**Mobile robot with collaborative arm, for laboratories**

**Who needs it and why**
- Laboratories with several benchtop instruments. Staff spend hours carrying microplates between them.
- They need a self-driving robot with an arm and gripper that fetches, carries and loads plates among people, with no fence.

**Work**
- Handles ANSI/SLAS microplates, 127.76 x 85.48 mm, gripped across either side.
- Carries at least 8 plates on board.
- Loads instruments from the top and from the front.
- Serves benches 900 mm high, up to 750 mm from the arm's base axis.
- Carries 4 kg at the tool flange at that reach. Gripper fingers stand 140 N.
- Tool face: ISO 9409-1-50-4-M6. Staff change the gripper without hand tools.

**Driving**
- At least 1.2 m/s; stops within 1 m on a dry floor.
- Crosses 5 mm door sills.
- Works 4 hours between charges and charges itself.

**Size and mass**
- Base at most 800 mm long and 650 mm wide, arm excluded.
- At most 150 kg.
- Stored plates and controls lie 600 to 1,200 mm above the floor.

**Safety and surroundings**
- Indoors, on level laboratory floors.
- Detects people and obstacles in its way.
- No single fault may defeat the emergency stop.

**Making it**
- 40 a year.
- We are a small robot builder. A few fitters assemble each robot by hand, and there are no injection moulds or press tools.

## Design

**What the brief loads**

Three cases size the robot: 4 kg held far out to one side, a caster meeting a 5 mm sill, and a stop from full speed. I expect about 135 kg, of which the battery is 19 kg and the arm some 23 kg.

**An arm that can enter from the front**

A lifting column with a horizontal-jointed arm is simpler, but its tool always points down, so it can't load an instrument from the front. I take six joints, with links of 429 and 411.5 mm.

An arm mounted straight on the 383 mm vehicle would leave plates and buttons too low. A cabinet lifts the deck to 744 mm and houses the electrics. The arm stands 113 mm ahead of the middle, with the rack behind it. Five levels at 80 mm pitch, two nests each, hold ten plates.

**Keeping the drive wheels on the floor**

Six wheels fixed to one frame would leave a drive wheel hanging over a hollow. Springing the whole body would let the arm sway. So four 75 mm casters carry the body rigidly, and each 200 mm drive wheel sits on a sprung arm with about 15 mm of travel each way.

The spring gives 120 N at a lever of 148 mm, against the wheel's 120 mm: 148 N. The drive's own weight brings that to about 210 N.

The casters then carry 139 x 9.81 - 420 = 944 N. Lifting the front pair over 5 mm takes about 472 x 18.7 / 32.5 = 272 N. Wheels on plain vertical guides would pull only 0.6 x 420 = 252 N. Instead the arm trails from a pivot 120 mm ahead of the axle and 60 mm above the floor, so pulling presses the tyre down by half the pull. Each wheel pulls 0.6 x 210 / (1 - 0.3) = 180 N, together 360 N. That takes 18 Nm a wheel; the gear motors give 15 Nm continuously and 40 Nm at peak.

The price is paid in braking: 0.6 x 210 / (1 + 0.3) = 97 N a wheel, or 194 / 135 = 1.4 m/s².

**Torque at each joint**

With the flange 750 mm out, the shoulder joint J2 bears about 120 Nm, from estimated link masses. At full stretch with the wrist hanging it bears 9.81 x (7.9 x 0.21 + 4.2 x 0.63 + 11 x 0.84) = 133 Nm. With the hand held outward J4 adds up to 16 Nm, so J3 bears at most some 69 Nm.

J1 to J3 share one joint: a 2 Nm frameless motor and a strain-wave reducer, 2 x 101 x 0.75 = 151 Nm. The reducer limits this to 140 Nm on average and 204 Nm at peaks. J4 needs about 16 Nm with 4 kg at the flange, and J5 and J6 less. Their smaller joint gives 0.32 x 101 x 0.75 = 24 Nm. Crossed-roller bearings in the reducers take the tilting loads.

Each brake is a toothed star between two bronze washers, stopped by a sprung pin. The washers slip at about 220 and 66 Nm at the joint, so a pin dropping into a running rotor doesn't shock the gear.

**Structure from plate, profile and castings**

At 40 a year, laser-cut plate, sawn profile and turned parts need no tools of their own. Two folded 5052 aluminium sides join two 12.7 mm steel caster plates. Four 40 mm posts carry a 15.88 mm aluminium plate under the arm.

Joint housings, elbow and foot are A356 sand castings, bored where bearings and reducers sit; their blended branches would waste much metal if milled. The arm tubes are turned from thick tube. The vehicle's skins are thermoformed ABS, and the cabinet's are rolled and flat steel sheet. Caps, camera hoods and gripper cover are printed in PA12.

**A hand for plates, changed by hand**

The jaws open from 55 to 135 mm between their pins, which covers both sides of a microplate. One pinion of 9 mm pitch radius drives two racks; 2.5 Nm gives 2.5 / (2 x 0.009) = 139 N on each before losses. A self-locking worm holds the grip without power.

At 140 N a finger passes 140 x 0.08 = 11 Nm to its rack. Screws in clearance holes would slip, so two hardened sleeves 8.5 mm apart carry it: 1,310 N on 14.4 mm² of sleeve, 91 MPa. The finger's crank sees about 260 MPa in bending and twist, well within hardened 420 stainless, which yields above 1,000 MPa.

A bolted tool joint would need a key. This changer has a 20 mm pin and two sprung sliders with 10° wedges, which take up 0.2 mm of scatter either way. Pressing both by 3 mm frees the gripper; its M8 plug is pulled separately.

**Power, stopping and wires that turn**

A 25.6 V, 72 Ah battery feeds the vehicle directly and the arm through a 960 W converter to 48 V. The stop button has two channels into a safety controller, which stops wheels and arm under power and then opens two contactors in series. These cut only the arm, and a fault in the vehicle's controller could keep the wheels turning. So that controller has two cut-off channels of its own: 1.2 s after the stop signal, either one alone cuts the current of both wheel motors and lets their brakes fall in. Braking from full speed takes 1.35 / 1.4 = 0.96 s; should it fail, the robot runs 1.35 x 1.2 = 1.6 m before the brakes fall in, and at least 0.65 m more until it stands: 2.3 m in all.

A safety laser looks out through the front slot. Each side has its own scanner, and the rear has sonar. Sonar can miss a person, so the rear needs a safety laser too, at a corner where the battery can slide out past it.

Power, data and video run through a tube on each joint's axis. They are held at both ends and twist only between the holds. The gripper's cable runs outside, in conduit as far as the forearm, so a tool change doesn't open the wrist.

**Building and servicing it**

The chassis is riveted, then takes caster plates, drives and electronics. Cabinet frame, arm plate and deck follow. Joints are filled and tested on the bench, then mounted outward from the foot. Each sits in a socket flange held by radial screws under its seal ring, so one joint comes out whole. Skins and panels close last. The battery slides out through the rear door, and its plug isolates the robot.

**Check against the brief**

- Base: met. 685 mm long, and at most 685 + 105 = 790 mm with the rear laser; 580 mm wide over the side laser guards, and 640 mm with casters, skins and scanners moved out.
- Mass: not shown yet. The estimate is 135 of 150 kg, without the rear laser and the wider stance; these have to be added and the robot weighed.
- Speed: met. 775°/s on a 200 mm wheel is 1.35 m/s.
- Stopping: 1.35² / (2 x 1.4) = 0.65 m, plus reaction time, for which 0.35 / 1.35 = 0.26 s is left; to be tested.
- Sills: met forwards by calculation. Missed in reverse, where the tyres pull only 194 N, so routes must take sills forwards; the buyer has yet to agree to that.
- Plates: met. Ten on board, gripped across either side.
- Heights: met. The deck is at 744 mm and the top shelf at 1,070 mm.
- Bench reach: met. With the wrist 330 mm above the shoulder it still stands √(840² - 330²) = 772 mm out, and the hand leans outward from there.
- Top and front loading: the six joints allow both, but no path into an instrument is shown; each one's approach has to be worked out, then tested.
- 4 kg at 750 mm: met, 120 of 140 Nm. At full stretch with the hand pointing outward J2 would need 133 + 16 = 149 Nm, above the 140 Nm average and more than the base holds steadily until its casters stand wider.
- Fingers at 140 N: met for strength. The plate that holds the jaw racks down may bow by tenths of a millimetre near full opening; to be tested, and thickened if the jaws bind.
- Tool face and change without tools: met, with four M6 threads on a 50 mm circle, and sliders and plug worked by hand.
- Four hours: 1,843 Wh allows 460 W on average; to be tested. Charging itself isn't shown: the contacts sit under the front half, but their dock has yet to be designed.
- Detecting people: missed behind the robot; provided for in front, to be tested. The side scanners have no safety rating, so the safety lasers must cover turning too. The front slot hides a wedge along each side from its laser, which the rear has to cover.
- Among people without a fence: not shown for the arm. Limits on its speed and force at contact have to be worked out by ISO/TS 15066, then measured.
- A stop that survives one fault: provided for, as either of two channels alone cuts the arm, and either of two the wheels; to be tested. If braking under power is what fails, the robot still stops, but only after some 2.3 m instead of 1 m. This stays open: the cut-off must also watch the wheels, and drop their brakes within 0.26 s if they don't slow.
- 40 a year without injection moulds or press tools: met. The skins do need forming moulds, and the castings need patterns and core boxes.

The weakest point is steadiness. With the near casters trailed inward, the far pair lifts at 944 x 0.152 = 143 Nm. The 120 Nm at 750 mm stay below that, but the 149 Nm at full stretch don't, and the base then rocks onto its sprung wheels. So the controller must keep 4 kg short of full stretch and limit the arm's acceleration. That alone is too little against tipping, so the casters must also stand 30 mm farther out on each side, with the skins and the scanners that look down past them: 944 x 0.182 = 172 Nm. Parked, the tyres resist only about 2 x 126 x 0.175 = 44 Nm of yaw, so J1 must start gently too. Conduit and cable bend tightly at the ends of joint travel and count as wearing parts, whose life is still to be tested.

Not yet in the model that follows:
- wider stance of casters, skins and side scanners: how the skins then close against the narrower cabinet, and what carries the scanners, has to be worked out
- rear safety laser: a bracket that lets the battery door come off, and a view across the whole rear and along both sides, have to be worked out
- wheel watch in the cut-off, arm contact limits and charging dock

All of these hold up its release.

design.py (build123d, millimetres) builds the pieces and their assembly, and ends with product, the parts list, where each made piece names the folder of its shop programs. Part 1 of 5:

FILE: design.py
"""Mobile laboratory manipulator: a two-wheel vehicle, a cabinet, a six-axis arm with camera, a servo gripper and a microplate rack."""

from collections import defaultdict
from functools import cache
from math import acos, asin, atan2, copysign, cos, degrees, hypot, pi, radians, sin, sqrt, tan
from types import SimpleNamespace
from typing import NamedTuple

from build123d import *


# ---- Stock and standards
GAUGE_18, GAUGE_16, GAUGE_14, GAUGE_12, GAUGE_11 = 1.21, 1.52, 1.9, 2.66, 3.04
PLATE_5, PLATE_6, PLATE_8, PLATE_10, PLATE_13, PLATE_16 = 4.76, 6.35, 7.94, 9.53, 12.7, 15.88
PITCH = {2: 0.4, 2.5: 0.45, 3: 0.5, 4: 0.7, 5: 0.8, 6: 1, 8: 1.25, 10: 1.5}
CLEARANCE = {2: 2.4, 2.5: 2.9, 3: 3.4, 4: 4.5, 5: 5.5, 6: 6.6, 8: 9, 10: 11}
HEAD = {2: 3.8, 2.5: 4.5, 3: 5.5, 4: 7, 5: 8.5, 6: 10, 8: 13, 10: 16}
KEY = {2: 1.5, 2.5: 2, 3: 2.5, 4: 3, 5: 4, 6: 5, 8: 6, 10: 8}
LOW_KEY = {3: 2, 4: 2.5, 5: 3, 6: 4, 8: 5}
POWER, SIGNAL, WIDE_SIGNAL, TERMINAL, WIDE_TERMINAL = "pluggable 5.08 2", "Micro-Fit 2x2", "Micro-Fit 2x3", "pluggable 3.81 4", "pluggable 3.81 6"
PLUGS = {"SB50": (35.5, 16), "Mini-Fit 2x3": (13.8, 9.6), "Mini-Fit 2x5": (22.2, 9.6), SIGNAL: (6.9, 6.9), WIDE_SIGNAL: (9.9, 6.9), "RJ45": (13.5, 13),
         "Micro-Fit 2x4": (12.9, 6.9), "JST PH 2": (5.8, 4.5), "U.FL": (3, 3),
         "M8 4": (11, 11), "SMA": (8, 8), "XT90": (21, 10), POWER: (10.2, 15), TERMINAL: (16, 11.1), WIDE_TERMINAL: (23.8, 11.1)}
CLINCH = {4: (5.4, 7.9), 5: (6.4, 8.7)}
LEAD_IN, SLIP, TIGHT, SNUG, BOARD = 0.5, 0.04, 0.02, 0.005, 1.6

# ---- Vehicle; its front is -x
# A plan is: corner of side and facet (x, y), corner of facet and end (x, y), half length, half width.
SIDES = {"left": -1, "right": 1}
SKIN_LOW, SKIN_TOP, SKIN_WALL, SKIN_SEAM, SKIN_GAP = 61, 383, 3, 232, 1.5
SKIN_PLANS = [(204, 238, 272, 190, 332, 243), (224, 241, 284, 196, 338, 250), (184, 237, 269, 191, 327, 238.5)]
BUMPER_LOW, BUMPER_TOP, BUMPER_NOTCH = 55, 178, (125, 105, 92)
BUMPER_PLANS = [(206, 237, 276, 186, 332, 243), (222, 242, 295, 192, 347, 250)]
SLOT_LOW, SLOT_TOP, SLOT_END = 184, 234, -96
DOOR_TOP, HATCH_GAP, HATCH = 341, 0.6, [(78, 391), (106, 341), (196, 341), (173, 391)]
DISC_Z, DISC_D, LENS_D, LENS_HIGH, LIGHT_BOARD_D = 210, 174, 195, 10, 166
DISC_FLOOR = SKIN_SEAM + SKIN_WALL
DISC_POSTS, DISC_PLUG, SKIN_POST_D = [(-60, 24), (0, 65), (60, 24)], (0, 36), 12
RIB, RIB_SCREWS = 4, [(296, -30), (296, 30)]
SIDE_RIB_Z, SIDE_STAY_Z, SKIN_MAGNET, LIGHT_BOARD_SCREWS = 101, 349, (30, 5), [(-38, -28), (38, -28), (-22, 44)]
WHEEL_D, WHEEL_WIDE, RIM_D, TRACK = 200, 50, 160, 350
TYRE_BORE, RIM_BEAD = 154, 2  # the tyre is stretched 4 % over its rim
CASTER_D, CASTER_HIGH, CASTER_TRAIL, CASTER_AT, CASTER_BOLTS = 75, 95, 22, (188, 174), 46
CASTER_PLATE_Y, SKIN_MAGNET_X = CASTER_AT[1] + 34, (-180, 180)
CHASSIS_LONG, CHASSIS_Y, CHASSIS_FLANGE, CHASSIS_TOP, CHASSIS_BEND = 370, 125, 165, 353, 6
CHASSIS_LOW = CASTER_HIGH + PLATE_13
CHASSIS_FEET = [(145, 95), (170, 95)]
TRAY_Z, TRAY_X, TRAY_RIVETS = 155, (-180, 308), [(x, 180) for x in (-165, -65, 65, 165)]
LASER_X, LASER_BACK, LASER_RIVETS, LASER_SCREWS = -278, -222, [(-165, 265), (-165, 320)], [(y, z) for y in (-35, 35) for z in (265, 315)]
LOAD_BAR, LOAD_BAR_X, LOAD_BAR_LONG, LOAD_BAR_FOOT, LOAD_BAR_BOLT = 30, 160, 360, 150, 60
# The swing arms trail from a pivot ahead of the axle, and travel 15 up and down. Pulling presses a wheel down by half its pull;
# braking eases it by as much, so that the tyres slide before the rear casters can lift.
SWING_Y, SWING_PIVOT, SWING_STOP, SWING_ANGLE, SLEEVE_D = 133.5, (-120, 60), (90, 140), 7, 14
BLOCK_Y, BLOCK_WIDE, BLOCK_LOW, BUSH_LONG = (76, 128), 36, 45, 12
BLOCK_SCREWS = [(x, y) for x in (-11, 11) for y in (86, 118)]  # from the pivot
SPRING_X, SPRING_Z, SPRING_LEAN = -5, 155, 45  # the spring leans forward, along the way that its foot swings
SPRING_D, SPRING_WIRE, SPRING_COILS, SPRING_FITTED, SPRING_FREE = 20, 2.4, 12, 60, 83  # 120 N, and with the drive's weight 210 N on each wheel
SPRING_CAP, SPRING_SETTING, PRELOAD_SCREW, DOG_POINT = 4, 3, 40, (5.5, 4)  # the screw sets a wheel's load by 20 N each way
MOTOR_PILOT, MOTOR_BOLTS, HUB_Y, HUB_PILOT, HUB_BOLTS = 64, 76, 160, 40, 28
CORE_X, CORE_WIDE, CORE_HIGH, CORE_SCREWS = (-170, -95), 170, 150, [(x, y) for x in (-150, -115) for y in (-94, 94)]
BATTERY, BATTERY_SCREWS = (290, 210, 176), [(298, -60), (298, 60)]  # it passes 8 under the rear strip
BUFFERS, BUFFER_HIGH = [(262, -105), (262, 105), (297, -56), (297, 56)], 15
BUMPER_STOPS = [(280, -15), (280, 15)]  # they end the bumper's 4 mm of travel before the switches bottom
SLOT_POSTS, SLOT_POST = [(215, -90), (215, 90)], 75
TRAY_WINDOW, DOOR_STOP_Z, BATTERY_LEAD = (-50, 76, 190), 325, 128
SIDE_HOLE, SERVICE_SCREWS = (-30, 300), [(112, 145), (132, 145)]  # the hole takes the aerial on the left and the battery's lead on the right
SENSOR_Y, SENSOR_SCREWS = 65, [(250, -10), (250, 10)]
LOW_LASER_SCREWS, CHARGER_SCREWS = [(270, -32), (270, 32)], [(175, -60), (175, 60)]
CHARGER_PADS = (39, 18, 40)  # from the middle, width, and height over the floor

# ---- Cabinet and rack
CABINET, CABINET_LOW, DECK, PANEL_HALF, PANEL_GAP = (190, 234, 268, 190, 323, 234), 385, 744, 143, 0.8
FLOOR_TOP, DECK_LOW = SKIN_TOP + PLATE_6, DECK - GAUGE_11
ARM_PLATE_LOW = DECK_LOW - PLATE_16
BAND_LOW, BAND_TOP, BAND_ENDS, DIFFUSER, DIFFUSER_LAP = 658, 708, (113, 130), 3, 14
TAPE_THICK, TAPE_WIDE = 1.1, 12  # elastic foam tape lets the diffuser move on end shell and top strip
ARM_PLATE_Y, STRIP_SCREW = 228, (130, 222)
POST, POSTS = 40, [(x, y) for x in (-160, 160) for y in (-195, 195)]
DECK_SCREWS = [(x, y) for x in (-160, 160) for y in (-180, 180)]
PANEL_SCREW_Z, PANEL_SCREW_X, SHELL_SCREW_X, PANEL_TOP_SCREW = 402, 124, 162, (65, 718)
RAIL, FLOOR_RAIL, RAIL_WALL, RAIL_FOOT, CLIP_FOOT = 30, 15, 3, (100, 9), (10, 22)
VENT, VENT_COUNT, VENT_PITCH, VENT_SLANT, VENT_Z = (27, 3.2), (6, 16), (34.7, 7.8), 2.7, 530
GUARD_Z, GUARD_D, GUARD_OUT, GUARD_BOLTS, SIDE_LASER_D = 678, 90, 56, 72, 44
BUTTON_X, BUTTON_PITCH, BUTTON_HOLE = -241, 35, 22.3  # IEC 60947-5-1 panel holes
BRACE, BRACE_SCREWS, BRACE_Z = (420, 150), [(y, z) for y in (-195, 195) for z in (-55, 55)], (500, 635)
BRACE_TIE_Z = 562  # the ties hold the wires off the front brace's top edge
CONTROLLER, CONTROLLER_X, CONTROLLER_SCREWS = (150, 300, 160), 60, [(x, y) for x in (-55, 55) for y in (-159, 159)]
FAN_Y, FAN_FEET, FAN_BOLTS, FLOOR_WINDOW = 199, [(-45, 181), (45, 181)], 105, (-95, 70, 190)
DIN_LONG, DIN_SCREWS, BOND_AT, TIE_HIGH = 400, [(-162, 0), (0, 0), (162, 0)], (-40, -150), 4.5
# Width, height and depth of what sits on the rail, and the row from its left end; the clamps end it and keep the converters' cooling gaps
RAIL_SIZES = {"End clamp": (9.5, 50, 35), "Arm converter": (110, 125, 125), "Contactor": (27, 80, 85), "Service converter": (40, 125, 113),
              "Safety controller": (45, 125, 110), "Network switch": (30, 110, 75), "Link master": (25, 110, 100)}
RAIL_START, RAIL_ROW = -193.5, ["End clamp", "Arm converter", "End clamp", "End clamp", "Contactor", "Contactor", "End clamp", "Service converter", "End clamp",
                                "Safety controller", "Network switch", "Link master", "End clamp"]
FUSE_BLOCK, FUSE_AT, FUSE_SCREWS = (90, 50, 60), (-95, -145), [(-52, 0), (52, 0)]
BUSH_AT, BUSH_D, CLIP_AT, CLIP_HIGH, CLIP_SCREW = (0, 170), 76, (-35, 112), 22, 18  # the conduit's way into the cabinet
RACK_X, RACK_BACK, RACK_HALF, RACK_BACK_HALF, RACK_CORNER, RACK_PITCH, RACK_LEVELS = 136, 316, 109, 68, 305, 80, 5
RACK_HIGH = (RACK_LEVELS - 1) * RACK_PITCH + PLATE_6
NEST, NEST_AT, PIN_D, PIN_OUT = (128.6, 86.2), (232, 59), 4, 8  # takes an ANSI/SLAS microplate, 127.76 x 85.48
RACK_FEET = [(165, -20), (165, 20), (NEST_AT[0], 0)]

# ---- Arm
ARM_X, FOOT_D, FOOT_HIGH, FOOT_BOLTS, FOOT_SEAT = -113, 176, 64, 154, 14
FOOT_DOWEL_FIT, FOOT_DOWEL_DEEP, FOOT_SLOT = 6.02, 7, 8  # a hole and a slot for two ISO 2338 dowels of 6
UPPER_ARM, FOREARM, ELBOW_REACH, ELBOW_RISE = 429, 411.5, 65, 49
SHOULDER_ANGLE, ELBOW_ANGLE, WRIST_ANGLES = 30, -125, (-85, -126, 90)
RATIO, BOARD_POST, BRAKE_STROKE, CAP_WALL = 101, 18, 3.5, 2.5  # a 100:1 gear gives 101 where its circular spline is the output
# A joint's heights run from its output face to its cap
# The reducers are hat-type units of the SHG-25 and SHF-17 sizes. Large: 2 Nm x 101 x 0.75 = 151 Nm, of which the gear bears 140 without end and 204 at peaks.
LARGE = SimpleNamespace(
    name="Large", radius=59, rim=57, branch_z=81, branch=65, ring=10, start=18, top=159, seam=(32, 26), collar=(43, 20), cap_circle=102,
    band=(9, 16), waist=44.5, strap=59, conduit=37, swivel=(14, 20, 0),
    pilot=80, wall=4, screw=4, link_circle=89, link_screw=12, spigot=105, spigot_high=18, skirt=27, web=5, hub=100, hub_screws=24, hub_screw=12,
    output=85, output_z=10.5, output_circle=77, output_screw=16, wave=(61, 27, 9), reducer=110, reducer_top=44.5, case_circle=102, case_screw=35, shield_top=49, shield_play=0.08,
    bearing=(30, 42, 7), neck=28, seal=(35, 4), stator=(94, 54, 24), end_turn=5, lead=37, lead_hole=6, floor=84, tube=(17, 1), tube_seal=23, shaft_bore=19,
    star=24, disc=(39.6, 28.4, 0.6, 1.65), disc_gap=0.9, circlip=(26.6, 1.5), code_ring=36, board=93, video=(37.5, 14), board_circle=84, bridge=30, bundle=4.4, rated=140, peak=204, speed=180)
SMALL = SimpleNamespace(
    name="Small", radius=43.5, rim=42.5, branch_z=57, branch=49, ring=5, start=13, top=119, seam=(28, 22), collar=(36, 16), cap_circle=72.6,
    band=(4, 11), waist=35, strap=84, conduit=35, swivel=(0, 0, 0),
    pilot=58, wall=3.5, screw=3, link_circle=65, link_screw=10, spigot=78, spigot_high=14, skirt=22, web=4, hub=74, hub_screws=8, hub_screw=10,
    output=60, output_z=9, output_circle=54, output_screw=16, wave=(41, 20, 6.5), reducer=80, reducer_top=35.5, case_circle=74, case_screw=30, shield_top=39, shield_play=SLIP,
    bearing=(25, 32, 4), neck=22, seal=(28, 4), stator=(50, 36, 16), end_turn=3, lead=22, lead_hole=5, floor=64, tube=(12, 1), tube_seal=16, shaft_bore=13.5,
    star=19, disc=(29.7, 22.4, 0.4, 1.1), disc_gap=0.6, circlip=(21, 1.2), code_ring=28, board=65, video=(26, 8.5), board_circle=56, bridge=12, bundle=2.9, rated=24, peak=54, speed=225)
LARGE.length, SMALL.length = UPPER_ARM - 2 * LARGE.branch, FOREARM - ELBOW_REACH - SMALL.branch
PILOT_HIGH, BAND_DEEP, CONDUIT_D, STRAP = 3, 0.7, 16.6, (20, 1.5)
CONDUIT_GRIP, LID_EAR, LID_SCREWS = CONDUIT_D - 0.3, 4, [(-14.5, 0), (14.5, 0)]
LEAD_D, LEAD_CLIP = 5, (-7, 51, 32)
LINK_DOWEL, LINK_DOWEL_DEEP, LINK_DOWEL_ANGLE, POCKET_RISE = (3, 12), 4, 7.5, 10
# At the 204 Nm peak the worst radial screw of a tube's end bears 325 N and that of a large hub 340 N; friction holds 375 N.
TUBE_SCREWS, SKIRT_WALL, HUB_SCREW_ANGLE = 24, 2.8, -11.25
STAR_Z, RING_LOW, SHAFT_TOP, RING_TOP, TUBE_TOP = 3.7, 10.5, 14, 15.5, 27.5  # above the housing's floor
SHAFT_FLAT, TUBE_BEARING, TUBE_SEAL, TUBE_FOOT, SET_SCREW_ANGLE = 1, (3, 4), 3, 2, 215
BEARING_SUNK, SNAP_RING, SNAP_GROOVE, SNAP_PLAY = 3, (1.5, 1.2), (0.5, 1.3), 0.05  # ring and groove: radial and axial size
BRIDGE_THICK, BRIDGE_TIE = 3, 5
PRELOAD_GAP, GASKET, GASKET_GAP, WIPER, WIPER_SQUEEZE = 1, 1.5, 1, 2, 0.5
# The branch blends into the barrel: (share of the branch's length, fullness of the section)
BRANCH_ROWS = [(0.1, 6), (0.25, 6), (0.4, 5.2), (0.55, 3.4), (0.7, 2.4), (0.85, 2.06), (1, 2)]
# The elbow's sections fan about its crook: (inner point, outer point, half width)
ELBOW_ROWS = [((57, 0), (-57, 0), 57), ((57, 4), (-57, 70), 57), ((60, 6.5), (-24, 93), 47), ((65, 6.5), (65, 91.5), 42.5)]
ELBOW_ROOM = [((35, 0), (-35, 0), 35), ((38, 14), (-58, 66), 48), ((50, 22), (-18, 92), 46), ((65, 22), (65, 76), 27)]

# ---- Tool; heights run from the last joint's output face
END_HIGH, LIGHT_RING, TOOL_FACE, END_SCREWS, TOOL_BOARD_D, TOOL_BOARD_SCREWS = 35, 5, 56, 69.5, 56, [(0, -22), (0, 22)]
END_BORE, END_NECK, END_PILOT, TOOL_BOARD_POST, LIGHT_ANGLES = 62, 77, 1.5, 6, (30, 150, 210, 330)
ISO_CIRCLE, ISO_PILOT, ISO_D = 50, 31.5, 63  # ISO 9409-1-50-4-M6
POD_IN, POD_OUT, POD_HALF, POD_Z, LENS_X, CAMERA_BUTTON_X = 41, 116, 36, (-3, 52, 107, 114), 79, 89
POD_SCREWS, BEZEL_SCREWS = (20, 42, 62, 96), [(LENS_X + x, y) for x in (-21, 21) for y in (-23, 23)]
SPACER, CHANGER_D, CHANGER_HEAD, CHANGER_RING, CHANGER_BUTTON = 42, 75, 15, 21, (43, 14)
CHANGER_PIN, LOCK_GROOVE, LOCK_TRACK, LOCK_SLIDER, LOCK_STROKE, LOCK_DOWEL = 20, 12, (31, 14.6), 4.6, 3, [(0, 27)]
# The hooks are self-locking wedges; 1.2 of travel each way takes up 0.2 of scatter and wear in the heights.
LOCK_HOOK, LOCK_WEDGE, LOCK_TAKE_UP = 7.6, 10, 1.2
LOCK_SPRING_X, LOCK_SPRING_D, LOCK_SPRING_WIRE, LOCK_SPRING_COILS, LOCK_SPRING_FITTED, LOCK_SPRING_FREE = 12, 4.2, 0.5, 10, 15, 19
NECK_D, NECK, STATUS_RING, NECK_POSTS = 70, 33, 6, [(x, y) for x in (-8, 8) for y in (-24.5, 24.5)]
GRIPPER, GRIPPER_WALL, GRIPPER_VENT, GRIPPER_END_SCREW = (130, 74, 73), 3, (-25, 22), [(0, 62)]
GRIPPER_STEP, GRIPPER_DIMPLES = (59, 1), [(-51, 66), (51, 66)]
GUIDE_Z, RACK_Z, FACE_Z, COVER_SCREWS = 55, 60, 70, [(-25, 0), (25, 0)]
MODULE, TEETH, JAW_STROKE, JAW_X, JAW_LUG, JAW_BACK = 1, 18, 40, 49, (17, 10.5), 19
LUG_HIGH, FINGER_SLEEVE = 10, (6, 4.2, 12)  # two centring sleeves carry each finger's 11 Nm in shear, at 92 MPa
FINGER, FINGER_CRANK, FINGER_BEND, FINGER_TIP, FINGER_ANGLE, FINGER_PINS = 6, (85, 108, 76), 121, 82, 45, (28, 77)
FINGER_PIN_SHANK, FINGER_PIN_OUT = 3, 5.5  # the pins open from 55 to 135


# ---------------------------------------------------------------- features

class Bore(NamedTuple):
    """One hole: its mouth, the way in, its size, and what is done to it."""
    at: Vector
    way: Vector
    d: float
    depth: float
    kind: str = "plain"
    blind: bool = False
    sink: float = 0
    counter: tuple = (0, 0)

    @property
    def drill_depth(self):
        """A blind thread is drilled three pitches deeper, a blind reamed hole one millimetre."""
        return self.depth + self.blind * (3 * PITCH[self.d] if self.kind == "tap" else self.kind == "ream")


X, Y, Z = Vector(1, 0, 0), Vector(0, 1, 0), Vector(0, 0, 1)
CUT = Mode.SUBTRACT


def polar(radius, angle):
    return radius * cos(radians(angle)), radius * sin(radians(angle))


def circle_of(d, count, start=0):
    return [polar(d / 2, start + 360 * k / count) for k in range(count)]


def square_of(side, x=0, y=0):
    return [(x + a * side / 2, y + b * side / 2) for a in (-1, 1) for b in (-1, 1)]


def on(face, level, points):
    """Mouths on the face that looks along "+z", "-x" and so on; points give the other two coordinates."""
    axis = "xyz".index(face[1])
    return [(Vector(*p[:axis], level, *p[axis:]), (X, Y, Z)[axis] * (-1 if face[0] == "+" else 1)) for p in points]


def around(radius, z, count, start=0):
    """Mouths of radial holes."""
    return [(Vector(x * radius, y * radius, z), Vector(-x, -y, 0)) for x, y in circle_of(2, count, start)]


def plain(d, depth, mouths):
    return [Bore(*m, d, depth) for m in mouths]


def clear(size, depth, mouths, counter=0):
    return [Bore(*m, CLEARANCE[size], depth, counter=(HEAD[size] + 1, counter) if counter else (0, 0)) for m in mouths]


def sunk(size, depth, mouths):
    return [Bore(*m, CLEARANCE[size], depth, sink=2.24 * size) for m in mouths]


def tapped(size, depth, mouths, blind=False):
    return [Bore(*m, size, depth, "tap", blind) for m in mouths]


def for_clinch_nuts(size, depth, mouths):
    return plain(CLINCH[size][0], depth, mouths)


def reamed(d, depth, mouths, blind=False):
    return [Bore(*m, d, depth, "ream", blind) for m in mouths]


@cache
def hole_shape(d, depth, kind, blind, sink, counter):
    mouth = max(d, sink, counter[0]) / 2
    points = [(0, -0.01), (mouth, -0.01)]
    if sink:
        points += [(mouth, 0), (d / 2, (sink - d) / 2)]
    if counter[0]:
        points += [(mouth, counter[1]), (d / 2, counter[1])]
    points.append((d / 2, depth))
    if blind:
        core = {"tap": d - PITCH.get(d, 0), "ream": d - 0.2, "plain": d}[kind] / 2
        depth = Bore(Z, Z, d, depth, kind, blind).drill_depth
        points += [(core, points[-1][1]), (core, depth)] * (kind != "plain")
        depth += core / tan(radians(59))
    return Solid.revolve(Face(Wire.make_polygon([(r, 0, z) for r, z in [*points, (0, depth)]])), 360, Axis.Z)


def drilled(builder, **patterns):
    """Cuts the named hole patterns and gives the finished piece, which keeps their table."""
    tools = [hole_shape(*h[2:]).moved(Plane(h.at, z_dir=h.way).location) for holes in patterns.values() for h in holes]
    add(tools, mode=CUT)
    piece = builder.part
    piece.holes = patterns
    return piece


def outline(points):
    """A polygon; a third number rounds that corner."""
    flat = [p[:2] for p in points]
    turning = sum(a[0] * b[1] - a[1] * b[0] for a, b in zip(flat, flat[1:] + flat[:1]))
    face = Face(Wire.make_polygon(flat if turning > 0 else flat[::-1]))
    for p in points:
        if len(p) > 2 and p[2]:
            face = face.fillet_2d(p[2], [face.vertices().sort_by_distance((*p[:2], 0))[0]])
    return face


def oblong(x0, x1, y0, y1, radius=0):
    return outline([(x0, y0, radius), (x1, y0, radius), (x1, y1, radius), (x0, y1, radius)])


def round_at(d, x=0, y=0):
    return Face(Wire.make_circle(d / 2, Plane((x, y, 0))))


def prism(sketch, low, high, axis="z", mode=Mode.ADD):
    """Extrudes one sketch or several along an axis; they are drawn in the other two coordinates."""
    plane, way = {"x": (Plane.YZ, X), "y": (Plane.XZ, Y), "z": (Plane.XY, Z)}[axis]
    faces = [f.moved(Location(way * low) * plane.location) for s in (sketch if isinstance(sketch, list) else [sketch]) for f in s.faces()]
    extrude(faces, amount=high - low, dir=way, mode=mode)


def turned(profile, mode=Mode.ADD):
    """Revolves (radius, height) points, or a sketch in these coordinates, about z."""
    sketch = outline(profile) if isinstance(profile, list) else profile
    revolve(sketch.moved(Plane.XZ.location), Axis.Z, mode=mode)


def chamfered(points):
    """Profile points; a third number breaks that corner by so much."""
    out = []
    for before, p, after in zip(points[-1:] + points[:-1], points, points[1:] + points[:1]):
        for q in (before, after) if len(p) > 2 else (p,):
            share = p[2] / hypot(q[0] - p[0], q[1] - p[1]) if len(p) > 2 else 0
            out.append((p[0] + (q[0] - p[0]) * share, p[1] + (q[1] - p[1]) * share))
    return out


def socket(kind, face, level, *spot):
    """A unit's socket or lead: its kind, its mouth, the way out, and the way along its pins."""
    (at, inward), = on(face, level, [spot])
    return kind, at, -inward, Y if face[1] == "x" else X


def socketed(builder, sockets, **patterns):
    """Sinks the mouths of its sockets into a bought unit, which keeps their table."""
    for kind, at, out, row in sockets.values():
        if kind in PLUGS:
            wide, high = PLUGS[kind]
            mouth = round_at(wide + 0.4) if kind.startswith("M8") else oblong(-wide / 2 - 0.2, wide / 2 + 0.2, -high / 2 - 0.2, high / 2 + 0.2)
            add(Solid.extrude(mouth.moved(Plane(at, x_dir=row, z_dir=out).location), -out * 2.5), mode=CUT)
    piece = drilled(builder, **patterns) if patterns else builder.part
    piece.sockets = sockets
    return piece


class Fold(NamedTuple):
    """Bent sheet: its middle line as (u, v, inside radius) points, its thickness, and the axis of its bends."""
    path: list
    thickness: float
    axis: str


def folded(fold, low, high, mode=Mode.ADD):
    spots = [Vector(*p[:2]) for p in fold.path]
    ways = [(b - a).normalized() for a, b in zip(spots, spots[1:])]
    sides = {1: [], -1: []}
    for p, spot, before, after in zip(fold.path, spots, ways[:1] + ways, ways + ways[-1:]):
        mitre = Z.cross(before + after) / (1 + before.dot(after)) * fold.thickness / 2
        for side, points in sides.items():
            corner, outside = spot + mitre * side, before.cross(after).Z * side < 0
            points.append((corner.X, corner.Y, p[2] + fold.thickness * outside if len(p) > 2 else 0))
    prism(outline(sides[1] + sides[-1][::-1]), low, high, fold.axis, mode)


def make_ring(outer, inner, high):
    with BuildPart() as ring:
        turned([(inner / 2, 0), (outer / 2, 0), (outer / 2, high), (inner / 2, high)])
    return ring.part


# ---------------------------------------------------------------- standard parts

def hexagon(across):
    return outline(circle_of(across / cos(radians(30)), 6))


def make_screw(standard, size, length):
    r = size / 2
    head, key = {
        "ISO4762": ([(r, 0), (HEAD[size] / 2, 0), (HEAD[size] / 2, 0.9 * size), (0.45 * HEAD[size], size)], KEY),
        "ISO7380": ([(r, 0), (0.95 * size, 0), (0.95 * size, 0.1 * size), (0.75 * size, 0.36 * size), (0.42 * size, 0.55 * size)], LOW_KEY),
        "ISO10642": ([(r, -0.62 * size), (1.12 * size, 0)], LOW_KEY)}[standard]
    top = head[-1][1]
    with BuildPart() as screw:
        turned([(0, -length), (0.8 * r, -length), (r, 0.2 * r - length), *head, (0, top)])
        prism(hexagon(key[size]), top - 0.42 * size, top, mode=CUT)
    return screw.part


def make_set_screw():
    with BuildPart() as screw:
        turned([(0, -3), (0.75, -3), (1, -2.75), (1, 0), (0, 0)])
        prism(hexagon(0.9), -1.2, 0, mode=CUT)
    return screw.part


def make_thumb_screw():
    """DIN 464 M4 x 10."""
    with BuildPart() as screw:
        turned([(0, -10), (2, -10), (2, 0), (4, 0), (4, 6), (8, 6), (8, 9.5), (0, 9.5)])
    return screw.part


def make_nut(size, across, high):
    with BuildPart() as nut:
        prism(hexagon(across), 0, high)
        prism(round_at(size), 0, high, mode=CUT)
    return nut.part


def make_lock_nut():
    with BuildPart() as nut:
        add(make_nut(8, 13, 6.8))
        turned([(4, 6.8), (6.1, 6.8), (6.1, 8.3), (5.2, 9.2), (4, 9.2)])
    return nut.part


def make_clinch_nut(size):
    shank, body = CLINCH[size]
    with BuildPart() as nut:
        turned([(size / 2, -0.9), (shank / 2, -0.9), (shank / 2, 0), (body / 2, 0), (body / 2, 2), (size / 2, 2)])
    return nut.part


def cable_window(window, grow=0):
    x, long, wide = window
    return oblong(x - long / 2 - grow, x + long / 2 + grow, -wide / 2 - grow, wide / 2 + grow, 15 + grow)


def make_edge_trim(window, sheet):
    with BuildPart() as trim:
        prism(cable_window(window, 5) - cable_window(window, -1), -1, sheet + 1)
        prism(cable_window(window, 6) - cable_window(window), 0, sheet, mode=CUT)
    return trim.part


def make_rivet(d, grip):
    with BuildPart() as rivet:
        head = [(d / 2, 0), (0.88 * d, 0), (0.7 * d, 0.35 * d), (0.3 * d, 0.55 * d), (0, 0.55 * d)]
        turned([(r, -grip - z) for r, z in head[::-1]] + head)
    return rivet.part


def make_standoff(size, length):
    """Hexagon spacer with a stud below and a thread above."""
    with BuildPart() as standoff:
        prism(hexagon({3: 5.5, 4: 7}[size]), 0, length)
        prism(round_at(size), -6, 0)
        return drilled(standoff, top=tapped(size, min(2.5 * size, length - 1), on("+z", length, [(0, 0)])))


def make_insert():
    with BuildPart() as insert:
        turned([(1.5, -4), (2, -4), (2, 0), (1.5, 0)])
    return insert.part


def make_rod(d, length):
    with BuildPart() as rod:
        prism(round_at(d), 0, length)
    return rod.part


def make_slot_nut():
    with BuildPart() as nut:
        prism(oblong(-6.5, 6.5, -9, 9), -9, -4)
        prism(oblong(-3.8, 3.8, -9, 9), -4, -1)
        return drilled(nut, thread=tapped(6, 8, on("+z", -1, [(0, 0)])))


# ---------------------------------------------------------------- vehicle: skins

def plan(row, inset=0):
    """The eight-sided plan of vehicle and cabinet, drawn in by inset."""
    x1, y1, x2, y2, long, wide = (v - inset * share for v, share in zip(row, (0.3, 1, 0.72, 0.74, 1, 1)))
    edges = []
    for s in (1, -1):
        a, b, c, d, e = [(s * x, s * y) for x, y in ((-x1, -y1), (x1, -y1), (x2, -y2), (x2, y2), (x1, y1))]
        edges += [Edge.make_three_point_arc(a, (0, -s * wide), b) if wide > y1 else Edge.make_line(a, b),
                  Edge.make_line(b, c), Edge.make_three_point_arc(c, (s * long, 0), d), Edge.make_line(d, e)]
    return Face(Wire(edges))


def skin_row(z):
    t = 2 * (z - SKIN_LOW) / (SKIN_TOP - SKIN_LOW) - 1
    return [mid + (top - low) * t / 2 + ((top + low) / 2 - mid) * t * t for low, mid, top in zip(*SKIN_PLANS)]


def bumper_row(z):
    return [low + (top - low) * (z - BUMPER_LOW) / (BUMPER_TOP - BUMPER_LOW) for low, top in zip(*BUMPER_PLANS)]


@cache
def hull(inset=0):
    """The bulging body that the skins are cut from; it runs on past their edges."""
    return Solid.make_loft([plan(skin_row(z), inset).outer_wire().moved(Pos(0, 0, z)) for z in (SKIN_LOW - 12, (SKIN_LOW + SKIN_TOP) / 2, SKIN_TOP + 12)])


@cache
def bumper_hull(inset=0):
    return Solid.make_loft([plan(bumper_row(z), inset).outer_wire().moved(Pos(0, 0, z)) for z in (BUMPER_LOW - 12, BUMPER_TOP + 12)])


@cache
def side_hull(inset=0):
    """The hull with the left light disc's scoop, which opens upward."""
    rows = [(DISC_FLOOR - inset, DISC_Z - 0.3 * inset, 99 + 0.43 * inset), (251, DISC_Z + 28 + 1.43 * inset, 132 + 2.3 * inset)]
    with BuildPart() as body:
        add(hull(inset))
        add(Solid.make_loft([Wire.make_circle(r, Plane((0, -y, z), x_dir=-X, z_dir=-Y)) for y, z, r in rows]), mode=CUT)
        if not inset:
            fillet([e for e in body.edges(Select.LAST) if e.length > 100 and abs(e.bounding_box().center().X) < 80 and e.bounding_box().max.Y < -DISC_FLOOR - 2], SKIN_WALL)
    return body.part


def hatch_outline(grow):
    (x0, z0), (x1, z1), (x2, _), (x3, _) = HATCH
    return outline([(x0 - grow, z0), (x1 - grow, z1 - grow, 16), (x2 + grow, z1 - grow, 4), (x3 + grow, z0)])


def slot_outline():
    return outline([(-260, SLOT_LOW), (SLOT_END - 8, SLOT_LOW, 4), (SLOT_END - 8, SLOT_TOP, 4), (-260, SLOT_TOP)])


def disc_points(points):
    return [(x, DISC_Z + z) for x, z in points]


def make_side_skin(left):
    with BuildPart() as skin:
        add(side_hull())
        prism(oblong(-300, 300, -300, -SKIN_SEAM + 0.01), SKIN_LOW, SKIN_TOP, mode=Mode.INTERSECT)
        add(side_hull(SKIN_WALL), mode=CUT)
        prism([slot_outline()] + [hatch_outline(HATCH_GAP)] * left, -260, -220, "y", CUT)
        if not left:
            mirror(about=Plane.XZ, mode=Mode.REPLACE)
        face = ("-y", -DISC_FLOOR) if left else ("+y", DISC_FLOOR)
        return drilled(skin, posts=clear(4, 4, on(*face, disc_points(DISC_POSTS))), plug=plain(20, 4, on(*face, disc_points([DISC_PLUG]))),
                       board=clear(3, 4, on(*face, disc_points([(x if left else -x, z) for x, z in LIGHT_BOARD_SCREWS]))))


def make_hatch():
    """Service hatch; its arm carries a magnet that holds on a screw in the load bar."""
    with BuildPart() as hatch:
        prism(hatch_outline(-HATCH_GAP), -260, -220, "y")
        add(hull(SKIN_WALL), mode=CUT)
        prism(oblong(LOAD_BAR_X - 9, LOAD_BAR_X + 9, 360, 376, 4), -260, -LOAD_BAR_LONG / 2 - 5, "y")
        add(hull(), mode=Mode.INTERSECT)
        prism(oblong(0, 300, -300, 0), SKIN_TOP, SKIN_TOP + 12, mode=CUT)
        return drilled(hatch, magnet=plain(6.2, 3, on("+y", -LOAD_BAR_LONG / 2 - 5, [(LOAD_BAR_X, CHASSIS_TOP + LOAD_BAR / 2)])))


def end_skin(body, low, high):
    """The +x end of a hull between two heights."""
    add(body())
    prism(oblong(150, 400, SKIN_GAP - SKIN_SEAM, SKIN_SEAM - SKIN_GAP), low, high, mode=Mode.INTERSECT)
    add(body(SKIN_WALL), mode=CUT)


def make_nose_skin():
    with BuildPart() as skin:
        end_skin(hull, SLOT_TOP, SKIN_TOP)
    return skin.part


def make_rear_strip():
    with BuildPart() as skin:
        end_skin(hull, DOOR_TOP + SKIN_GAP, SKIN_TOP)
    return skin.part


def make_battery_door():
    with BuildPart() as door:
        end_skin(hull, SKIN_LOW, DOOR_TOP)
        eyes = [(s * SENSOR_Y + y, CHASSIS_LOW + 16) for s in (-1, 1) for y in (-13, 13)]
        return drilled(door, sonar=plain(20, 24, on("+x", 338, eyes)))


def bumper_notch():
    foot, head, top = BUMPER_NOTCH
    return outline([(-foot - 5, BUMPER_LOW - 10), (foot + 5, BUMPER_LOW - 10), (head, top, 10), (-head, top, 10)])


def make_bumper():
    with BuildPart() as bumper:
        end_skin(bumper_hull, BUMPER_LOW, BUMPER_TOP)
        prism(bumper_notch(), 280, 380, "x", CUT)
    return bumper.part


def rib(row, z, back):
    """A flat rib that is glued into a skin at height z, from x = back outward."""
    prism(plan(min(row(z), row(z + RIB), key=sum), SKIN_WALL + 0.06), 0, RIB)
    prism(oblong(back, 400, -222, 222), 0, RIB, mode=Mode.INTERSECT)


def make_top_rib():
    with BuildPart() as part:
        rib(skin_row, SKIN_TOP - RIB, 250)
        return drilled(part, inserts=plain(4, RIB, on("+z", RIB, RIB_SCREWS)))


def make_door_rib():
    with BuildPart() as part:
        rib(skin_row, CASTER_HIGH - RIB, 282)
        return drilled(part, screws=clear(4, RIB, on("-z", 0, RIB_SCREWS)))


def make_door_stop():
    """A push on the door's top goes through it into the battery's case."""
    with BuildPart() as part:
        rib(skin_row, DOOR_STOP_Z, BATTERY[0] + 1)
    return part.part


def side_rib(z, half, inner):
    """A flat rib that is glued into the right side skin at height z, from y = inner outward."""
    prism(plan(min(skin_row(z), skin_row(z + RIB), key=sum), SKIN_WALL + 0.06), 0, RIB)
    prism(oblong(-half, half, inner, 300), 0, RIB, mode=Mode.INTERSECT)


def magnet_outline(x=0, y=0, play=0):
    long, deep = SKIN_MAGNET
    return oblong(x - long / 2 - play, x + long / 2 + play, y, y + deep)


def make_side_rib():
    """Stiffens the skin's lower edge and bears on both caster plates, where two magnets hold it."""
    with BuildPart() as part:
        side_rib(SIDE_RIB_Z, CASTER_AT[0] + 17, CASTER_PLATE_Y)
        prism([magnet_outline(x, CASTER_PLATE_Y, 0.1) for x in SKIN_MAGNET_X], 0, RIB, mode=CUT)
    return part.part


def make_side_stay():
    """A push on the skin's top goes through it into the chassis."""
    with BuildPart() as part:
        side_rib(SIDE_STAY_Z, 70, CHASSIS_FLANGE)
    return part.part


def make_skin_magnet():
    with BuildPart() as magnet:
        prism(magnet_outline(), 0, RIB)
    return magnet.part


def make_bumper_rib():
    with BuildPart() as part:
        rib(bumper_row, CHASSIS_LOW + BUFFER_HIGH, 250)
        prism(oblong(230, 288, -90, 90, 5), 0, RIB, mode=CUT)
        return drilled(part, screws=clear(4, RIB, on("+z", RIB, BUFFERS)))


def make_bumper_ledge():
    with BuildPart() as part:
        rib(bumper_row, BUMPER_TOP - RIB, 240)
        prism(plan(BUMPER_PLANS[1], 32), 0, RIB, mode=CUT)
    return part.part


def make_slot_roof():
    with BuildPart() as part:
        rib(skin_row, SLOT_TOP, 102)
        prism([oblong(90, -LASER_BACK + 4, -130, 130), oblong(90, -LASER_X + 52, -54, 54, 3)], 0, RIB, mode=CUT)
    return part.part


SLOT_FLOOR_FOLD = Fold([(345, GAUGE_14 / 2), (102, GAUGE_14 / 2, 2), (102, SLOT_TOP - SLOT_LOW)], GAUGE_14, "y")


def make_slot_floor():
    with BuildPart() as floor:
        folded(SLOT_FLOOR_FOLD, -250, 250)
        prism(plan(skin_row(SLOT_LOW), SKIN_WALL + 0.6), -1, 60, mode=Mode.INTERSECT)
        scoops = [outline([(90, side * 228), (110, side * 228), (145, side * 250), (90, side * 250)]) for side in (-1, 1)]
        prism([oblong(90, CHASSIS_LONG / 2 + 4, -130, 130, 3), *scoops], -1, 60, mode=CUT)
        return drilled(floor, screws=clear(4, GAUGE_14, on("+z", GAUGE_14, SLOT_POSTS)), access=plain(10, GAUGE_14, on("+z", GAUGE_14, BUFFERS)))


def make_lens_ring():
    return make_ring(LENS_D, DISC_D - 4, LENS_HIGH)


def make_light_board():
    """The skin's three screws pass it by in wide holes."""
    with BuildPart() as board:
        prism(round_at(LIGHT_BOARD_D) - [round_at(9, *p) for p in DISC_POSTS], 0, BOARD)
        return drilled(board, screws=plain(3.2, BOARD, on("+z", BOARD, LIGHT_BOARD_SCREWS)))


def make_disc_cover():
    """Crowned cover; three magnets hold it on the skin's screws."""
    r, magnet = DISC_D / 2, 4
    with BuildPart() as cover:
        with BuildSketch(Plane.XZ):
            with BuildLine():
                Polyline((0, LENS_HIGH + 5), (0, LENS_HIGH + 2), (r - 5, LENS_HIGH), (r - 5, LENS_HIGH - 3), (r - 2.3, LENS_HIGH - 3), (r - 2.3, LENS_HIGH), (r, LENS_HIGH), (r, LENS_HIGH + 2), (r - 1, LENS_HIGH + 3))
                TangentArc((0, LENS_HIGH + 5), (r - 1, LENS_HIGH + 3), tangent=(1, 0))
            make_face()
        revolve(axis=Axis.Z)
        prism([round_at(10, *p) for p in DISC_POSTS], magnet, LENS_HIGH + 2)
        return drilled(cover, magnet=plain(6.2, 3, on("-z", magnet, DISC_POSTS)))


# ---------------------------------------------------------------- vehicle: chassis and drive

def by_spring(across, along):
    """x and z of a spot that is measured from the middle of the wheel spring's foot."""
    lean = radians(SPRING_LEAN)
    return SPRING_X + across * cos(lean) - along * sin(lean), SPRING_Z + across * sin(lean) + along * cos(lean)


WEB_Y, INSIDE_Y = CHASSIS_Y - PLATE_5 / 2, CHASSIS_Y - PLATE_5
FLANGE_Y, TRAY_TOP = INSIDE_Y - GAUGE_11 / 2, TRAY_Z + GAUGE_11
SEAT_SIZE, SEAT_ALONG = (38, 24, 16), SPRING_FITTED + SPRING_CAP + SPRING_SETTING
SEAT_SCREWS = [(x, SEAT_SIZE[2] / 2) for x in (-13, 13)]
CHASSIS_FOLD = Fold([(85, CHASSIS_LOW + PLATE_5 / 2), (WEB_Y, CHASSIS_LOW + PLATE_5 / 2, CHASSIS_BEND), (WEB_Y, CHASSIS_TOP - PLATE_5 / 2, CHASSIS_BEND), (CHASSIS_FLANGE, CHASSIS_TOP - PLATE_5 / 2)], PLATE_5, "x")
TRAY_FOLD = Fold([(-FLANGE_Y, TRAY_Z + 38), (-FLANGE_Y, TRAY_Z + GAUGE_11 / 2, 4), (FLANGE_Y, TRAY_Z + GAUGE_11 / 2, 4), (FLANGE_Y, TRAY_Z + 38)], GAUGE_11, "x")
LASER_FOLD = Fold([(-150, -FLANGE_Y), (LASER_BACK + GAUGE_11 / 2, -FLANGE_Y, 4), (LASER_BACK + GAUGE_11 / 2, FLANGE_Y, 4), (-150, FLANGE_Y)], GAUGE_11, "z")


def both_ends(points):
    return sorted({(s * x, v) for x, v in points for s in (-1, 1)})


def both_sides(points):
    return sorted({(x, s * y) for x, y in points for s in (-1, 1)})


def sensor_screws():
    return both_sides([(x, SENSOR_Y + y) for x, y in SENSOR_SCREWS])

def make_chassis_side():
    """One piece serves both sides, so its holes are the same toward both ends."""
    outside, inside = ("+y", CHASSIS_Y), ("-y", INSIDE_Y)
    with BuildPart() as side:
        folded(CHASSIS_FOLD, -CHASSIS_LONG / 2, CHASSIS_LONG / 2)
        prism([oblong(-50, 50, 80, 152, 20), oblong(-42, 42, 238, 266, 12), *[round_at(BUTTON_HOLE, *p) for p in both_ends([SIDE_HOLE])]], 80, CHASSIS_Y, "y", CUT)
        return drilled(side,
                       feet=clear(6, PLATE_5, on("+z", CHASSIS_LOW + PLATE_5, both_ends(CHASSIS_FEET))),
                       bars=clear(8, PLATE_5, on("-z", CHASSIS_TOP - PLATE_5, both_ends([(LOAD_BAR_X, LOAD_BAR_FOOT)]))),
                       rivets=plain(5.1, PLATE_5, on(*outside, both_ends(TRAY_RIVETS + LASER_RIVETS))),
                       stops=plain(8.2, PLATE_5, on(*outside, both_ends([SWING_STOP]))), service=tapped(4, PLATE_5, on("+z", CHASSIS_TOP, both_ends(SERVICE_SCREWS))),
                       seats=clear(5, PLATE_5, on(*inside, both_ends([by_spring(x, SEAT_ALONG + z) for x, z in SEAT_SCREWS]))),
                       posts=clear(4, PLATE_5, on(*inside, disc_points(DISC_POSTS))))


def make_battery_tray():
    with BuildPart() as tray:
        folded(TRAY_FOLD, *TRAY_X)
        prism(cable_window(TRAY_WINDOW), TRAY_Z, TRAY_TOP, mode=CUT)
        return drilled(tray, rivets=plain(5.1, GAUGE_11, on("+y", INSIDE_Y, TRAY_RIVETS) + on("-y", -INSIDE_Y, TRAY_RIVETS)),
                       access=plain(8, GAUGE_11, on("+z", TRAY_TOP, both_sides(both_ends(CHASSIS_FEET)) + sensor_screws())),
                       nuts=for_clinch_nuts(5, GAUGE_11, on("-z", TRAY_Z, CORE_SCREWS + BATTERY_SCREWS)))


def make_laser_bracket():
    with BuildPart() as bracket:
        folded(LASER_FOLD, 250, 335)
        prism(oblong(-18, 18, 272, 308, 8), LASER_BACK, LASER_BACK + GAUGE_11, "x", CUT)
        return drilled(bracket, rivets=plain(5.1, GAUGE_11, on("+y", INSIDE_Y, LASER_RIVETS) + on("-y", -INSIDE_Y, LASER_RIVETS)),
                       laser=clear(5, GAUGE_11, on("+x", LASER_BACK + GAUGE_11, LASER_SCREWS)))


def make_caster_plate():
    """Front and rear plate are alike. The casters stand as far out as the skins let them swivel."""
    near, far, top = CASTER_AT[0] - 34, CASTER_AT[0] + 34, ("+z", PLATE_13)
    half = [(125, 72, 5), (98, 72, 5), (98, 129, 5), (near, 129, 8), (near, CASTER_PLATE_Y, 8), (far, CASTER_PLATE_Y, 8), (275, 150, 15), (310, 70, 30)]
    with BuildPart() as plate:
        prism(outline(half + [(x, -y, r) for x, y, r in half[::-1]]), 0, PLATE_13)
        return drilled(plate, large=tapped(6, PLATE_13, on(*top, both_sides(CHASSIS_FEET + square_of(CASTER_BOLTS, *CASTER_AT)))),
                       blocks=sunk(6, PLATE_13, on(*top, both_sides([(x - SWING_PIVOT[0], y) for x, y in BLOCK_SCREWS]))),
                       small=tapped(4, PLATE_13, on(*top, BUFFERS + BUMPER_STOPS + SLOT_POSTS + RIB_SCREWS + LOW_LASER_SCREWS + CHARGER_SCREWS + sensor_screws())))


def make_load_bar():
    half = LOAD_BAR / 2
    with BuildPart() as bar:
        prism(oblong(-half, half, -half, half), -LOAD_BAR_LONG / 2, LOAD_BAR_LONG / 2, "y")
        return drilled(bar, bolts=tapped(8, LOAD_BAR, on("+z", half, both_sides([(0, LOAD_BAR_FOOT), (0, LOAD_BAR_BOLT)]))),
                       end=tapped(5, 12, on("-y", -LOAD_BAR_LONG / 2, [(0, 0)]), True))


def make_skin_post():
    length = SKIN_SEAM - CHASSIS_Y
    with BuildPart() as post:
        prism(round_at(SKIN_POST_D), 0, length)
        return drilled(post, ends=tapped(4, 10, on("+z", length, [(0, 0)]) + on("-z", 0, [(0, 0)]), True))


def make_swing_arm():
    """Drawn about the wheel's axis: pivot in front, spring tongue on top, stop slot behind."""
    (px, py), stop = [(x, z - WHEEL_D / 2) for x, z in (SWING_PIVOT, SWING_STOP)]
    reach, middle = hypot(stop[0] - px, stop[1] - py), degrees(atan2(stop[1] - py, stop[0] - px))
    swing = SWING_ANGLE - degrees(0.5 / reach)
    seat = [(*by_spring(across, along), *corner) for across, along, *corner in ((15, 0, 8), (5, 0), (5, 12, 3), (-5, 12, 3), (-5, 0), (-15, 0, 5))]
    with BuildPart() as arm:
        prism(outline([(px - 14, py + 14, 12), (px - 14, py - 14, 12), (25, -50, 40), (117, 2, 18), (96, 84, 16), (62, 84, 8),
                       *[(x, z - WHEEL_D / 2, *corner) for x, z, *corner in seat], (-32, 44, 20)]), 0, PLATE_10)
        prism(round_at(MOTOR_PILOT + 0.5), 0, PLATE_10, mode=CUT)
        with BuildSketch():
            SlotArc(Edge.make_circle(reach, Plane((px, py, 0)), middle - swing, middle + swing), SLEEVE_D + 1)
        extrude(amount=PLATE_10, mode=CUT)
        return drilled(arm, pivot=plain(8.2, PLATE_10, on("+z", PLATE_10, [(px, py)])), motor=clear(5, PLATE_10, on("+z", PLATE_10, circle_of(MOTOR_BOLTS, 4, 45))))


def sleeve_profile(collar_d, collar, long):
    return chamfered([(4.1, 0), (collar_d / 2, 0, LEAD_IN), (collar_d / 2, collar), (SLEEVE_D / 2 - 0.03, collar), (SLEEVE_D / 2 - 0.03, long, LEAD_IN), (4.1, long)])


SLEEVE_END, STOP_LONG = BLOCK_Y[0] - 1.1, SWING_Y - CHASSIS_Y + PLATE_10 + 1
SLEEVE_PROFILE, STOP_PROFILE = sleeve_profile(28, SWING_Y - BLOCK_Y[1] - 1.1, SWING_Y - SLEEVE_END), sleeve_profile(24, SWING_Y - CHASSIS_Y - 1, STOP_LONG)


def make_pivot_sleeve():
    """Bolted to the swing arm by its collar, it turns in the pivot block's two flanged bushes."""
    with BuildPart() as sleeve:
        turned(SLEEVE_PROFILE)
    return sleeve.part


def make_stop_sleeve():
    with BuildPart() as sleeve:
        turned(STOP_PROFILE)
    return sleeve.part


def make_pivot_block():
    """Drawn about the pivot, on the right side."""
    z = SWING_PIVOT[1]
    with BuildPart() as block:
        prism(oblong(-BLOCK_WIDE / 2, BLOCK_WIDE / 2, BLOCK_LOW - z, CASTER_HIGH - z) - round_at(SLEEVE_D + 2), *BLOCK_Y, "y")
        chamfer(block.edges().filter_by(GeomType.CIRCLE), LEAD_IN)
        return drilled(block, bore=reamed(SLEEVE_D + 2, BLOCK_Y[1] - BLOCK_Y[0], on("+y", BLOCK_Y[1], [(0, 0)])),
                       screws=tapped(6, 15.5, on("+z", CASTER_HIGH - z, BLOCK_SCREWS), True))


def make_pivot_bush():
    r, seat = SLEEVE_D / 2, SLEEVE_D / 2 + 1 + TIGHT
    with BuildPart() as bush:
        turned([(r, 1 - BUSH_LONG), (seat, 1 - BUSH_LONG), (seat, 0), (r + 4, 0), (r + 4, 1), (r, 1)])
    return bush.part


SPRING_Y, CAP_SPIGOT = SWING_Y + PLATE_10 / 2, SPRING_D / 2 - SPRING_WIRE - 0.3
CAP_PROFILE = chamfered([(3, -4), (CAP_SPIGOT, -4, 1), (CAP_SPIGOT, 0), (SPRING_D / 2, 0), (SPRING_D / 2, SPRING_CAP, LEAD_IN), (3, SPRING_CAP)])


def make_spring_seat():
    long, wide, high = SEAT_SIZE
    with BuildPart() as seat:
        prism(oblong(-long / 2, long / 2, 0, wide), 0, high)
        return drilled(seat, preload=tapped(8, high, on("+z", high, [(0, SPRING_Y - CHASSIS_Y)])),
                       screws=tapped(5, 13, on("-y", 0, SEAT_SCREWS), True))


def make_spring_cap():
    """It centres the spring's upper end on the preload screw's dog point."""
    with BuildPart() as cap:
        turned(CAP_PROFILE)
    return cap.part


def make_preload_screw():
    """ISO 4028 M8; the shoulder behind its dog point is z = 0."""
    d, long = DOG_POINT
    top = PRELOAD_SCREW - long
    with BuildPart() as screw:
        turned([(0, -long), (d / 2, -long), (d / 2, 0), (4, 0), (4, top), (0, top)])
        prism(hexagon(4), top - 5, top, mode=CUT)
    return screw.part


def make_wheel_spring():
    return make_ring(SPRING_D, SPRING_D - 2 * SPRING_WIRE, SPRING_FITTED)


BEAD = [(rise, WHEEL_WIDE / 2 + z) for rise, z in ((0, -6), (RIM_BEAD, -3), (RIM_BEAD, 3), (0, 6))]
HUB_FACE = HUB_Y - (TRACK - WHEEL_WIDE) / 2
HUB_PROFILE = chamfered([(9, HUB_FACE), (HUB_PILOT / 2 + 0.02, HUB_FACE), (HUB_PILOT / 2 + 0.02, HUB_FACE - 3, LEAD_IN), (RIM_D / 2 - 7, HUB_FACE - 3), (RIM_D / 2 - 5, 0), (RIM_D / 2, 0, 1),
                         *[(RIM_D / 2 + rise, z) for rise, z in BEAD],
                         (RIM_D / 2, WHEEL_WIDE, 1), (RIM_D / 2 - 5, WHEEL_WIDE), (RIM_D / 2 - 8, HUB_FACE + 8, 3), (9, HUB_FACE + 8)])


def make_wheel_hub():
    with BuildPart() as hub:
        turned(HUB_PROFILE)
        return drilled(hub, bolts=clear(5, 8, on("+z", HUB_FACE + 8, circle_of(HUB_BOLTS, 4))))


def make_tyre():
    with BuildPart() as tyre:
        turned([(TYRE_BORE / 2, 0), (WHEEL_D / 2, 0, 10), (WHEEL_D / 2, WHEEL_WIDE, 10), (TYRE_BORE / 2, WHEEL_WIDE), *[(TYRE_BORE / 2 + rise, z) for rise, z in BEAD[::-1]]])
    return tyre.part


def make_wheel_motor():
    """Its flange's face is z = 0."""
    with BuildPart() as motor:
        turned([(0, -50), (35, -50), (35, -8), (43, -8), (43, 0), (MOTOR_PILOT / 2, 0), (MOTOR_PILOT / 2, 14), (HUB_PILOT / 2 + 0.05, 14), (HUB_PILOT / 2 + 0.05, 4), (24, 4), (24, -6), (0, -6)])
        prism(oblong(-32, 32, -32, 32, 8), -124, -50)
        return socketed(motor, {"leads": socket("lead", "-x", -32, 0, -70)}, flange=tapped(5, 8, on("+z", 0, circle_of(MOTOR_BOLTS, 4, 45))))


def make_wheel_motor_output():
    top = HUB_Y - SWING_Y
    with BuildPart() as output:
        turned([(0, -5.9), (23.9, -5.9), (23.9, 3.9), (HUB_PILOT / 2, 3.9), (HUB_PILOT / 2, top), (0, top)])
        return drilled(output, hub=tapped(5, 10, on("+z", top, circle_of(HUB_BOLTS, 4))))


def make_caster_top():
    with BuildPart() as top:
        prism(oblong(-30, 30, -30, 30, 6), -3, 0)
        turned([(0, -3), (20, -3), (20, -10), (6, -10), (6, -16.2), (12, -16.2), (12, -19), (0, -19)])
        return drilled(top, bolts=clear(6, 3, on("-z", -3, square_of(CASTER_BOLTS))))


def make_caster_fork():
    axle = (-CASTER_TRAIL, CASTER_D / 2 - CASTER_HIGH)
    with BuildPart() as fork:
        prism(outline([(20, -10.1), (-24, -10.1), (axle[0] - 11, axle[1] - 9, 7), (axle[0] + 8, axle[1] - 9, 7), (20, -22)]), -17, 17, "y")
        prism(oblong(-50, 50, -90, -16.1), -13, 13, "y", CUT)
        prism(round_at(12.1), -17, -10, mode=CUT)
        prism(round_at(8, *axle), -19, 19, "y")
    return fork.part


def make_caster_wheel():
    with BuildPart() as wheel:
        turned([(4.05, -12.8), (CASTER_D / 2, -12.8, 6), (CASTER_D / 2, 12.8, 6), (4.05, 12.8)])
    return wheel.part


def make_battery():
    """Its socket lies just inside the door: pulling the plug isolates the robot and frees the pack."""
    long, wide, high = BATTERY
    with BuildPart() as battery:
        prism(oblong(0, long, -wide / 2, wide / 2, 10), 0, high)
        prism(oblong(long, long + 16, -75, 75), 0, 4)
        prism(oblong(-50, 50, high - 55, high - 25, 10), long - 20, long, "x", CUT)
        return socketed(battery, {"power": socket("SB50", "+y", wide / 2, long - 40, BATTERY_LEAD)}, feet=clear(5, 4, on("+z", 4, BATTERY_SCREWS)))


def make_core_unit():
    with BuildPart() as core:
        prism(oblong(*CORE_X, -CORE_WIDE / 2, CORE_WIDE / 2, 3), 0, CORE_HIGH)
        prism(oblong(*CORE_X, -CORE_WIDE / 2 - 17, CORE_WIDE / 2 + 17, 3), 0, 4)
        back, top = ("+x", CORE_X[1]), ("+z", CORE_HIGH, CORE_X[1] - 17)
        sockets = {"battery": socket("SB50", *back, 0, BATTERY_LEAD), "charger": socket("SB50", *back, 0, 75), "low laser": socket(SIGNAL, *back, 40, 60), "laser": socket(WIDE_SIGNAL, "-x", CORE_X[0], 0, 124),
                   "power": socket("XT90", *top, -42), "on and off": socket("Micro-Fit 2x4", *top, -12), "stop": socket(SIGNAL, *top, 15), "network": socket("RJ45", *top, 45),
                   "aerial": socket("SMA", *back, -70, BATTERY_LEAD), "service": socket("RJ45", *back, -42, BATTERY_LEAD)}
        for name, side in SIDES.items():
            sockets |= {f"{name} wheel": socket("Mini-Fit 2x5", *back, side * 66, 35), f"{name} bumper": socket(SIGNAL, *back, side * 36, 25), f"{name} sonar": socket(SIGNAL, *back, side * 18, 25),
                        f"{name} light": socket(SIGNAL, *back, side * 68, 84), f"{name} laser": socket(SIGNAL, *top, side * 72)}
        return socketed(core, sockets, feet=clear(5, 4, on("+z", 4, CORE_SCREWS)))


def make_aerial():
    """Puck on a hollow stud; it sends through the plastic side skin."""
    with BuildPart() as aerial:
        turned([(0, -12), (11, -12), (11, 0), (23, 0), (22, 15, 5), (0, 15)])
        return socketed(aerial, {"leads": socket("lead", "-z", -12, 0, 0)})


def make_service_socket():
    """The maintenance network socket behind the hatch."""
    (x0, y), (x1, _) = SERVICE_SCREWS
    with BuildPart() as box:
        prism(oblong(x0 - 6, x1 + 6, -y - 55, -y + 7, 2), 0, 4)
        prism(oblong(x0 - 6, x1 + 6, -y - 55, -y - 8, 2), 4, 24)
        return socketed(box, {"jack": socket("RJ45", "-y", -y - 55, (x0 + x1) / 2, 13), "leads": socket("lead", "-x", x0 - 6, -y - 14, 12)},
                        feet=clear(4, 4, on("+z", 4, [(x0, -y), (x1, -y)])))


def make_side_grommet():
    r = BUTTON_HOLE / 2
    with BuildPart() as grommet:
        turned([(r - 2, -PLATE_5 - 1.5), (r + 3, -PLATE_5 - 1.5), (r + 3, -PLATE_5), (r, -PLATE_5), (r, 0), (r + 3, 0), (r + 3, 1.5), (r - 2, 1.5)])
    return grommet.part


def make_safety_laser():
    """It hangs head down, so that its window lies in the slot."""
    back = LASER_BACK - LASER_X
    with BuildPart() as laser:
        turned([(0, SLOT_LOW + 2), (46, SLOT_LOW + 2), (46, SLOT_LOW + 7), (36, SLOT_LOW + 8), (46, SLOT_TOP), (0, SLOT_TOP)])
        prism(outline([(-49, -51, 30), (back, -51), (back, 51), (-49, 51, 30)]), SLOT_TOP, SLOT_LOW + 154)
        return socketed(laser, {"link": socket(WIDE_SIGNAL, "+x", back, 0, 292)}, back=tapped(5, 9, on("+x", back, LASER_SCREWS)))


def make_low_laser():
    x = LOW_LASER_SCREWS[0][0]
    with BuildPart() as laser:
        prism(oblong(x - 25, x + 25, -38, 38, 4), -4, 0)
        prism(oblong(x - 25, x + 25, -25, 25, 4), -24, -4)
        prism(round_at(42, x), -50, -24)
        return socketed(laser, {"leads": socket("lead", "-x", x - 25, -15, -15)}, feet=clear(4, 4, on("-z", -4, LOW_LASER_SCREWS)))


def make_charging_contacts():
    """The pads lie lower than the low laser and to both sides of it, so the dock's contacts pass it by."""
    (x, foot), (y, wide, z) = CHARGER_SCREWS[1], CHARGER_PADS
    with BuildPart() as block:
        prism(oblong(x - 35, x + 35, -foot - 7, foot + 7, 4), -4, 0)
        prism(oblong(x - 35, x + 35, 8 - foot, foot - 8, 4), z - CASTER_HIGH + 3, -4)
        prism([oblong(x - 30, x + 30, side * y - wide / 2, side * y + wide / 2) for side in (-1, 1)], z - CASTER_HIGH, z - CASTER_HIGH + 3)
        return socketed(block, {"leads": socket("lead", "-x", x - 35, 0, -15)}, feet=clear(4, 4, on("-z", -4, CHARGER_SCREWS)))
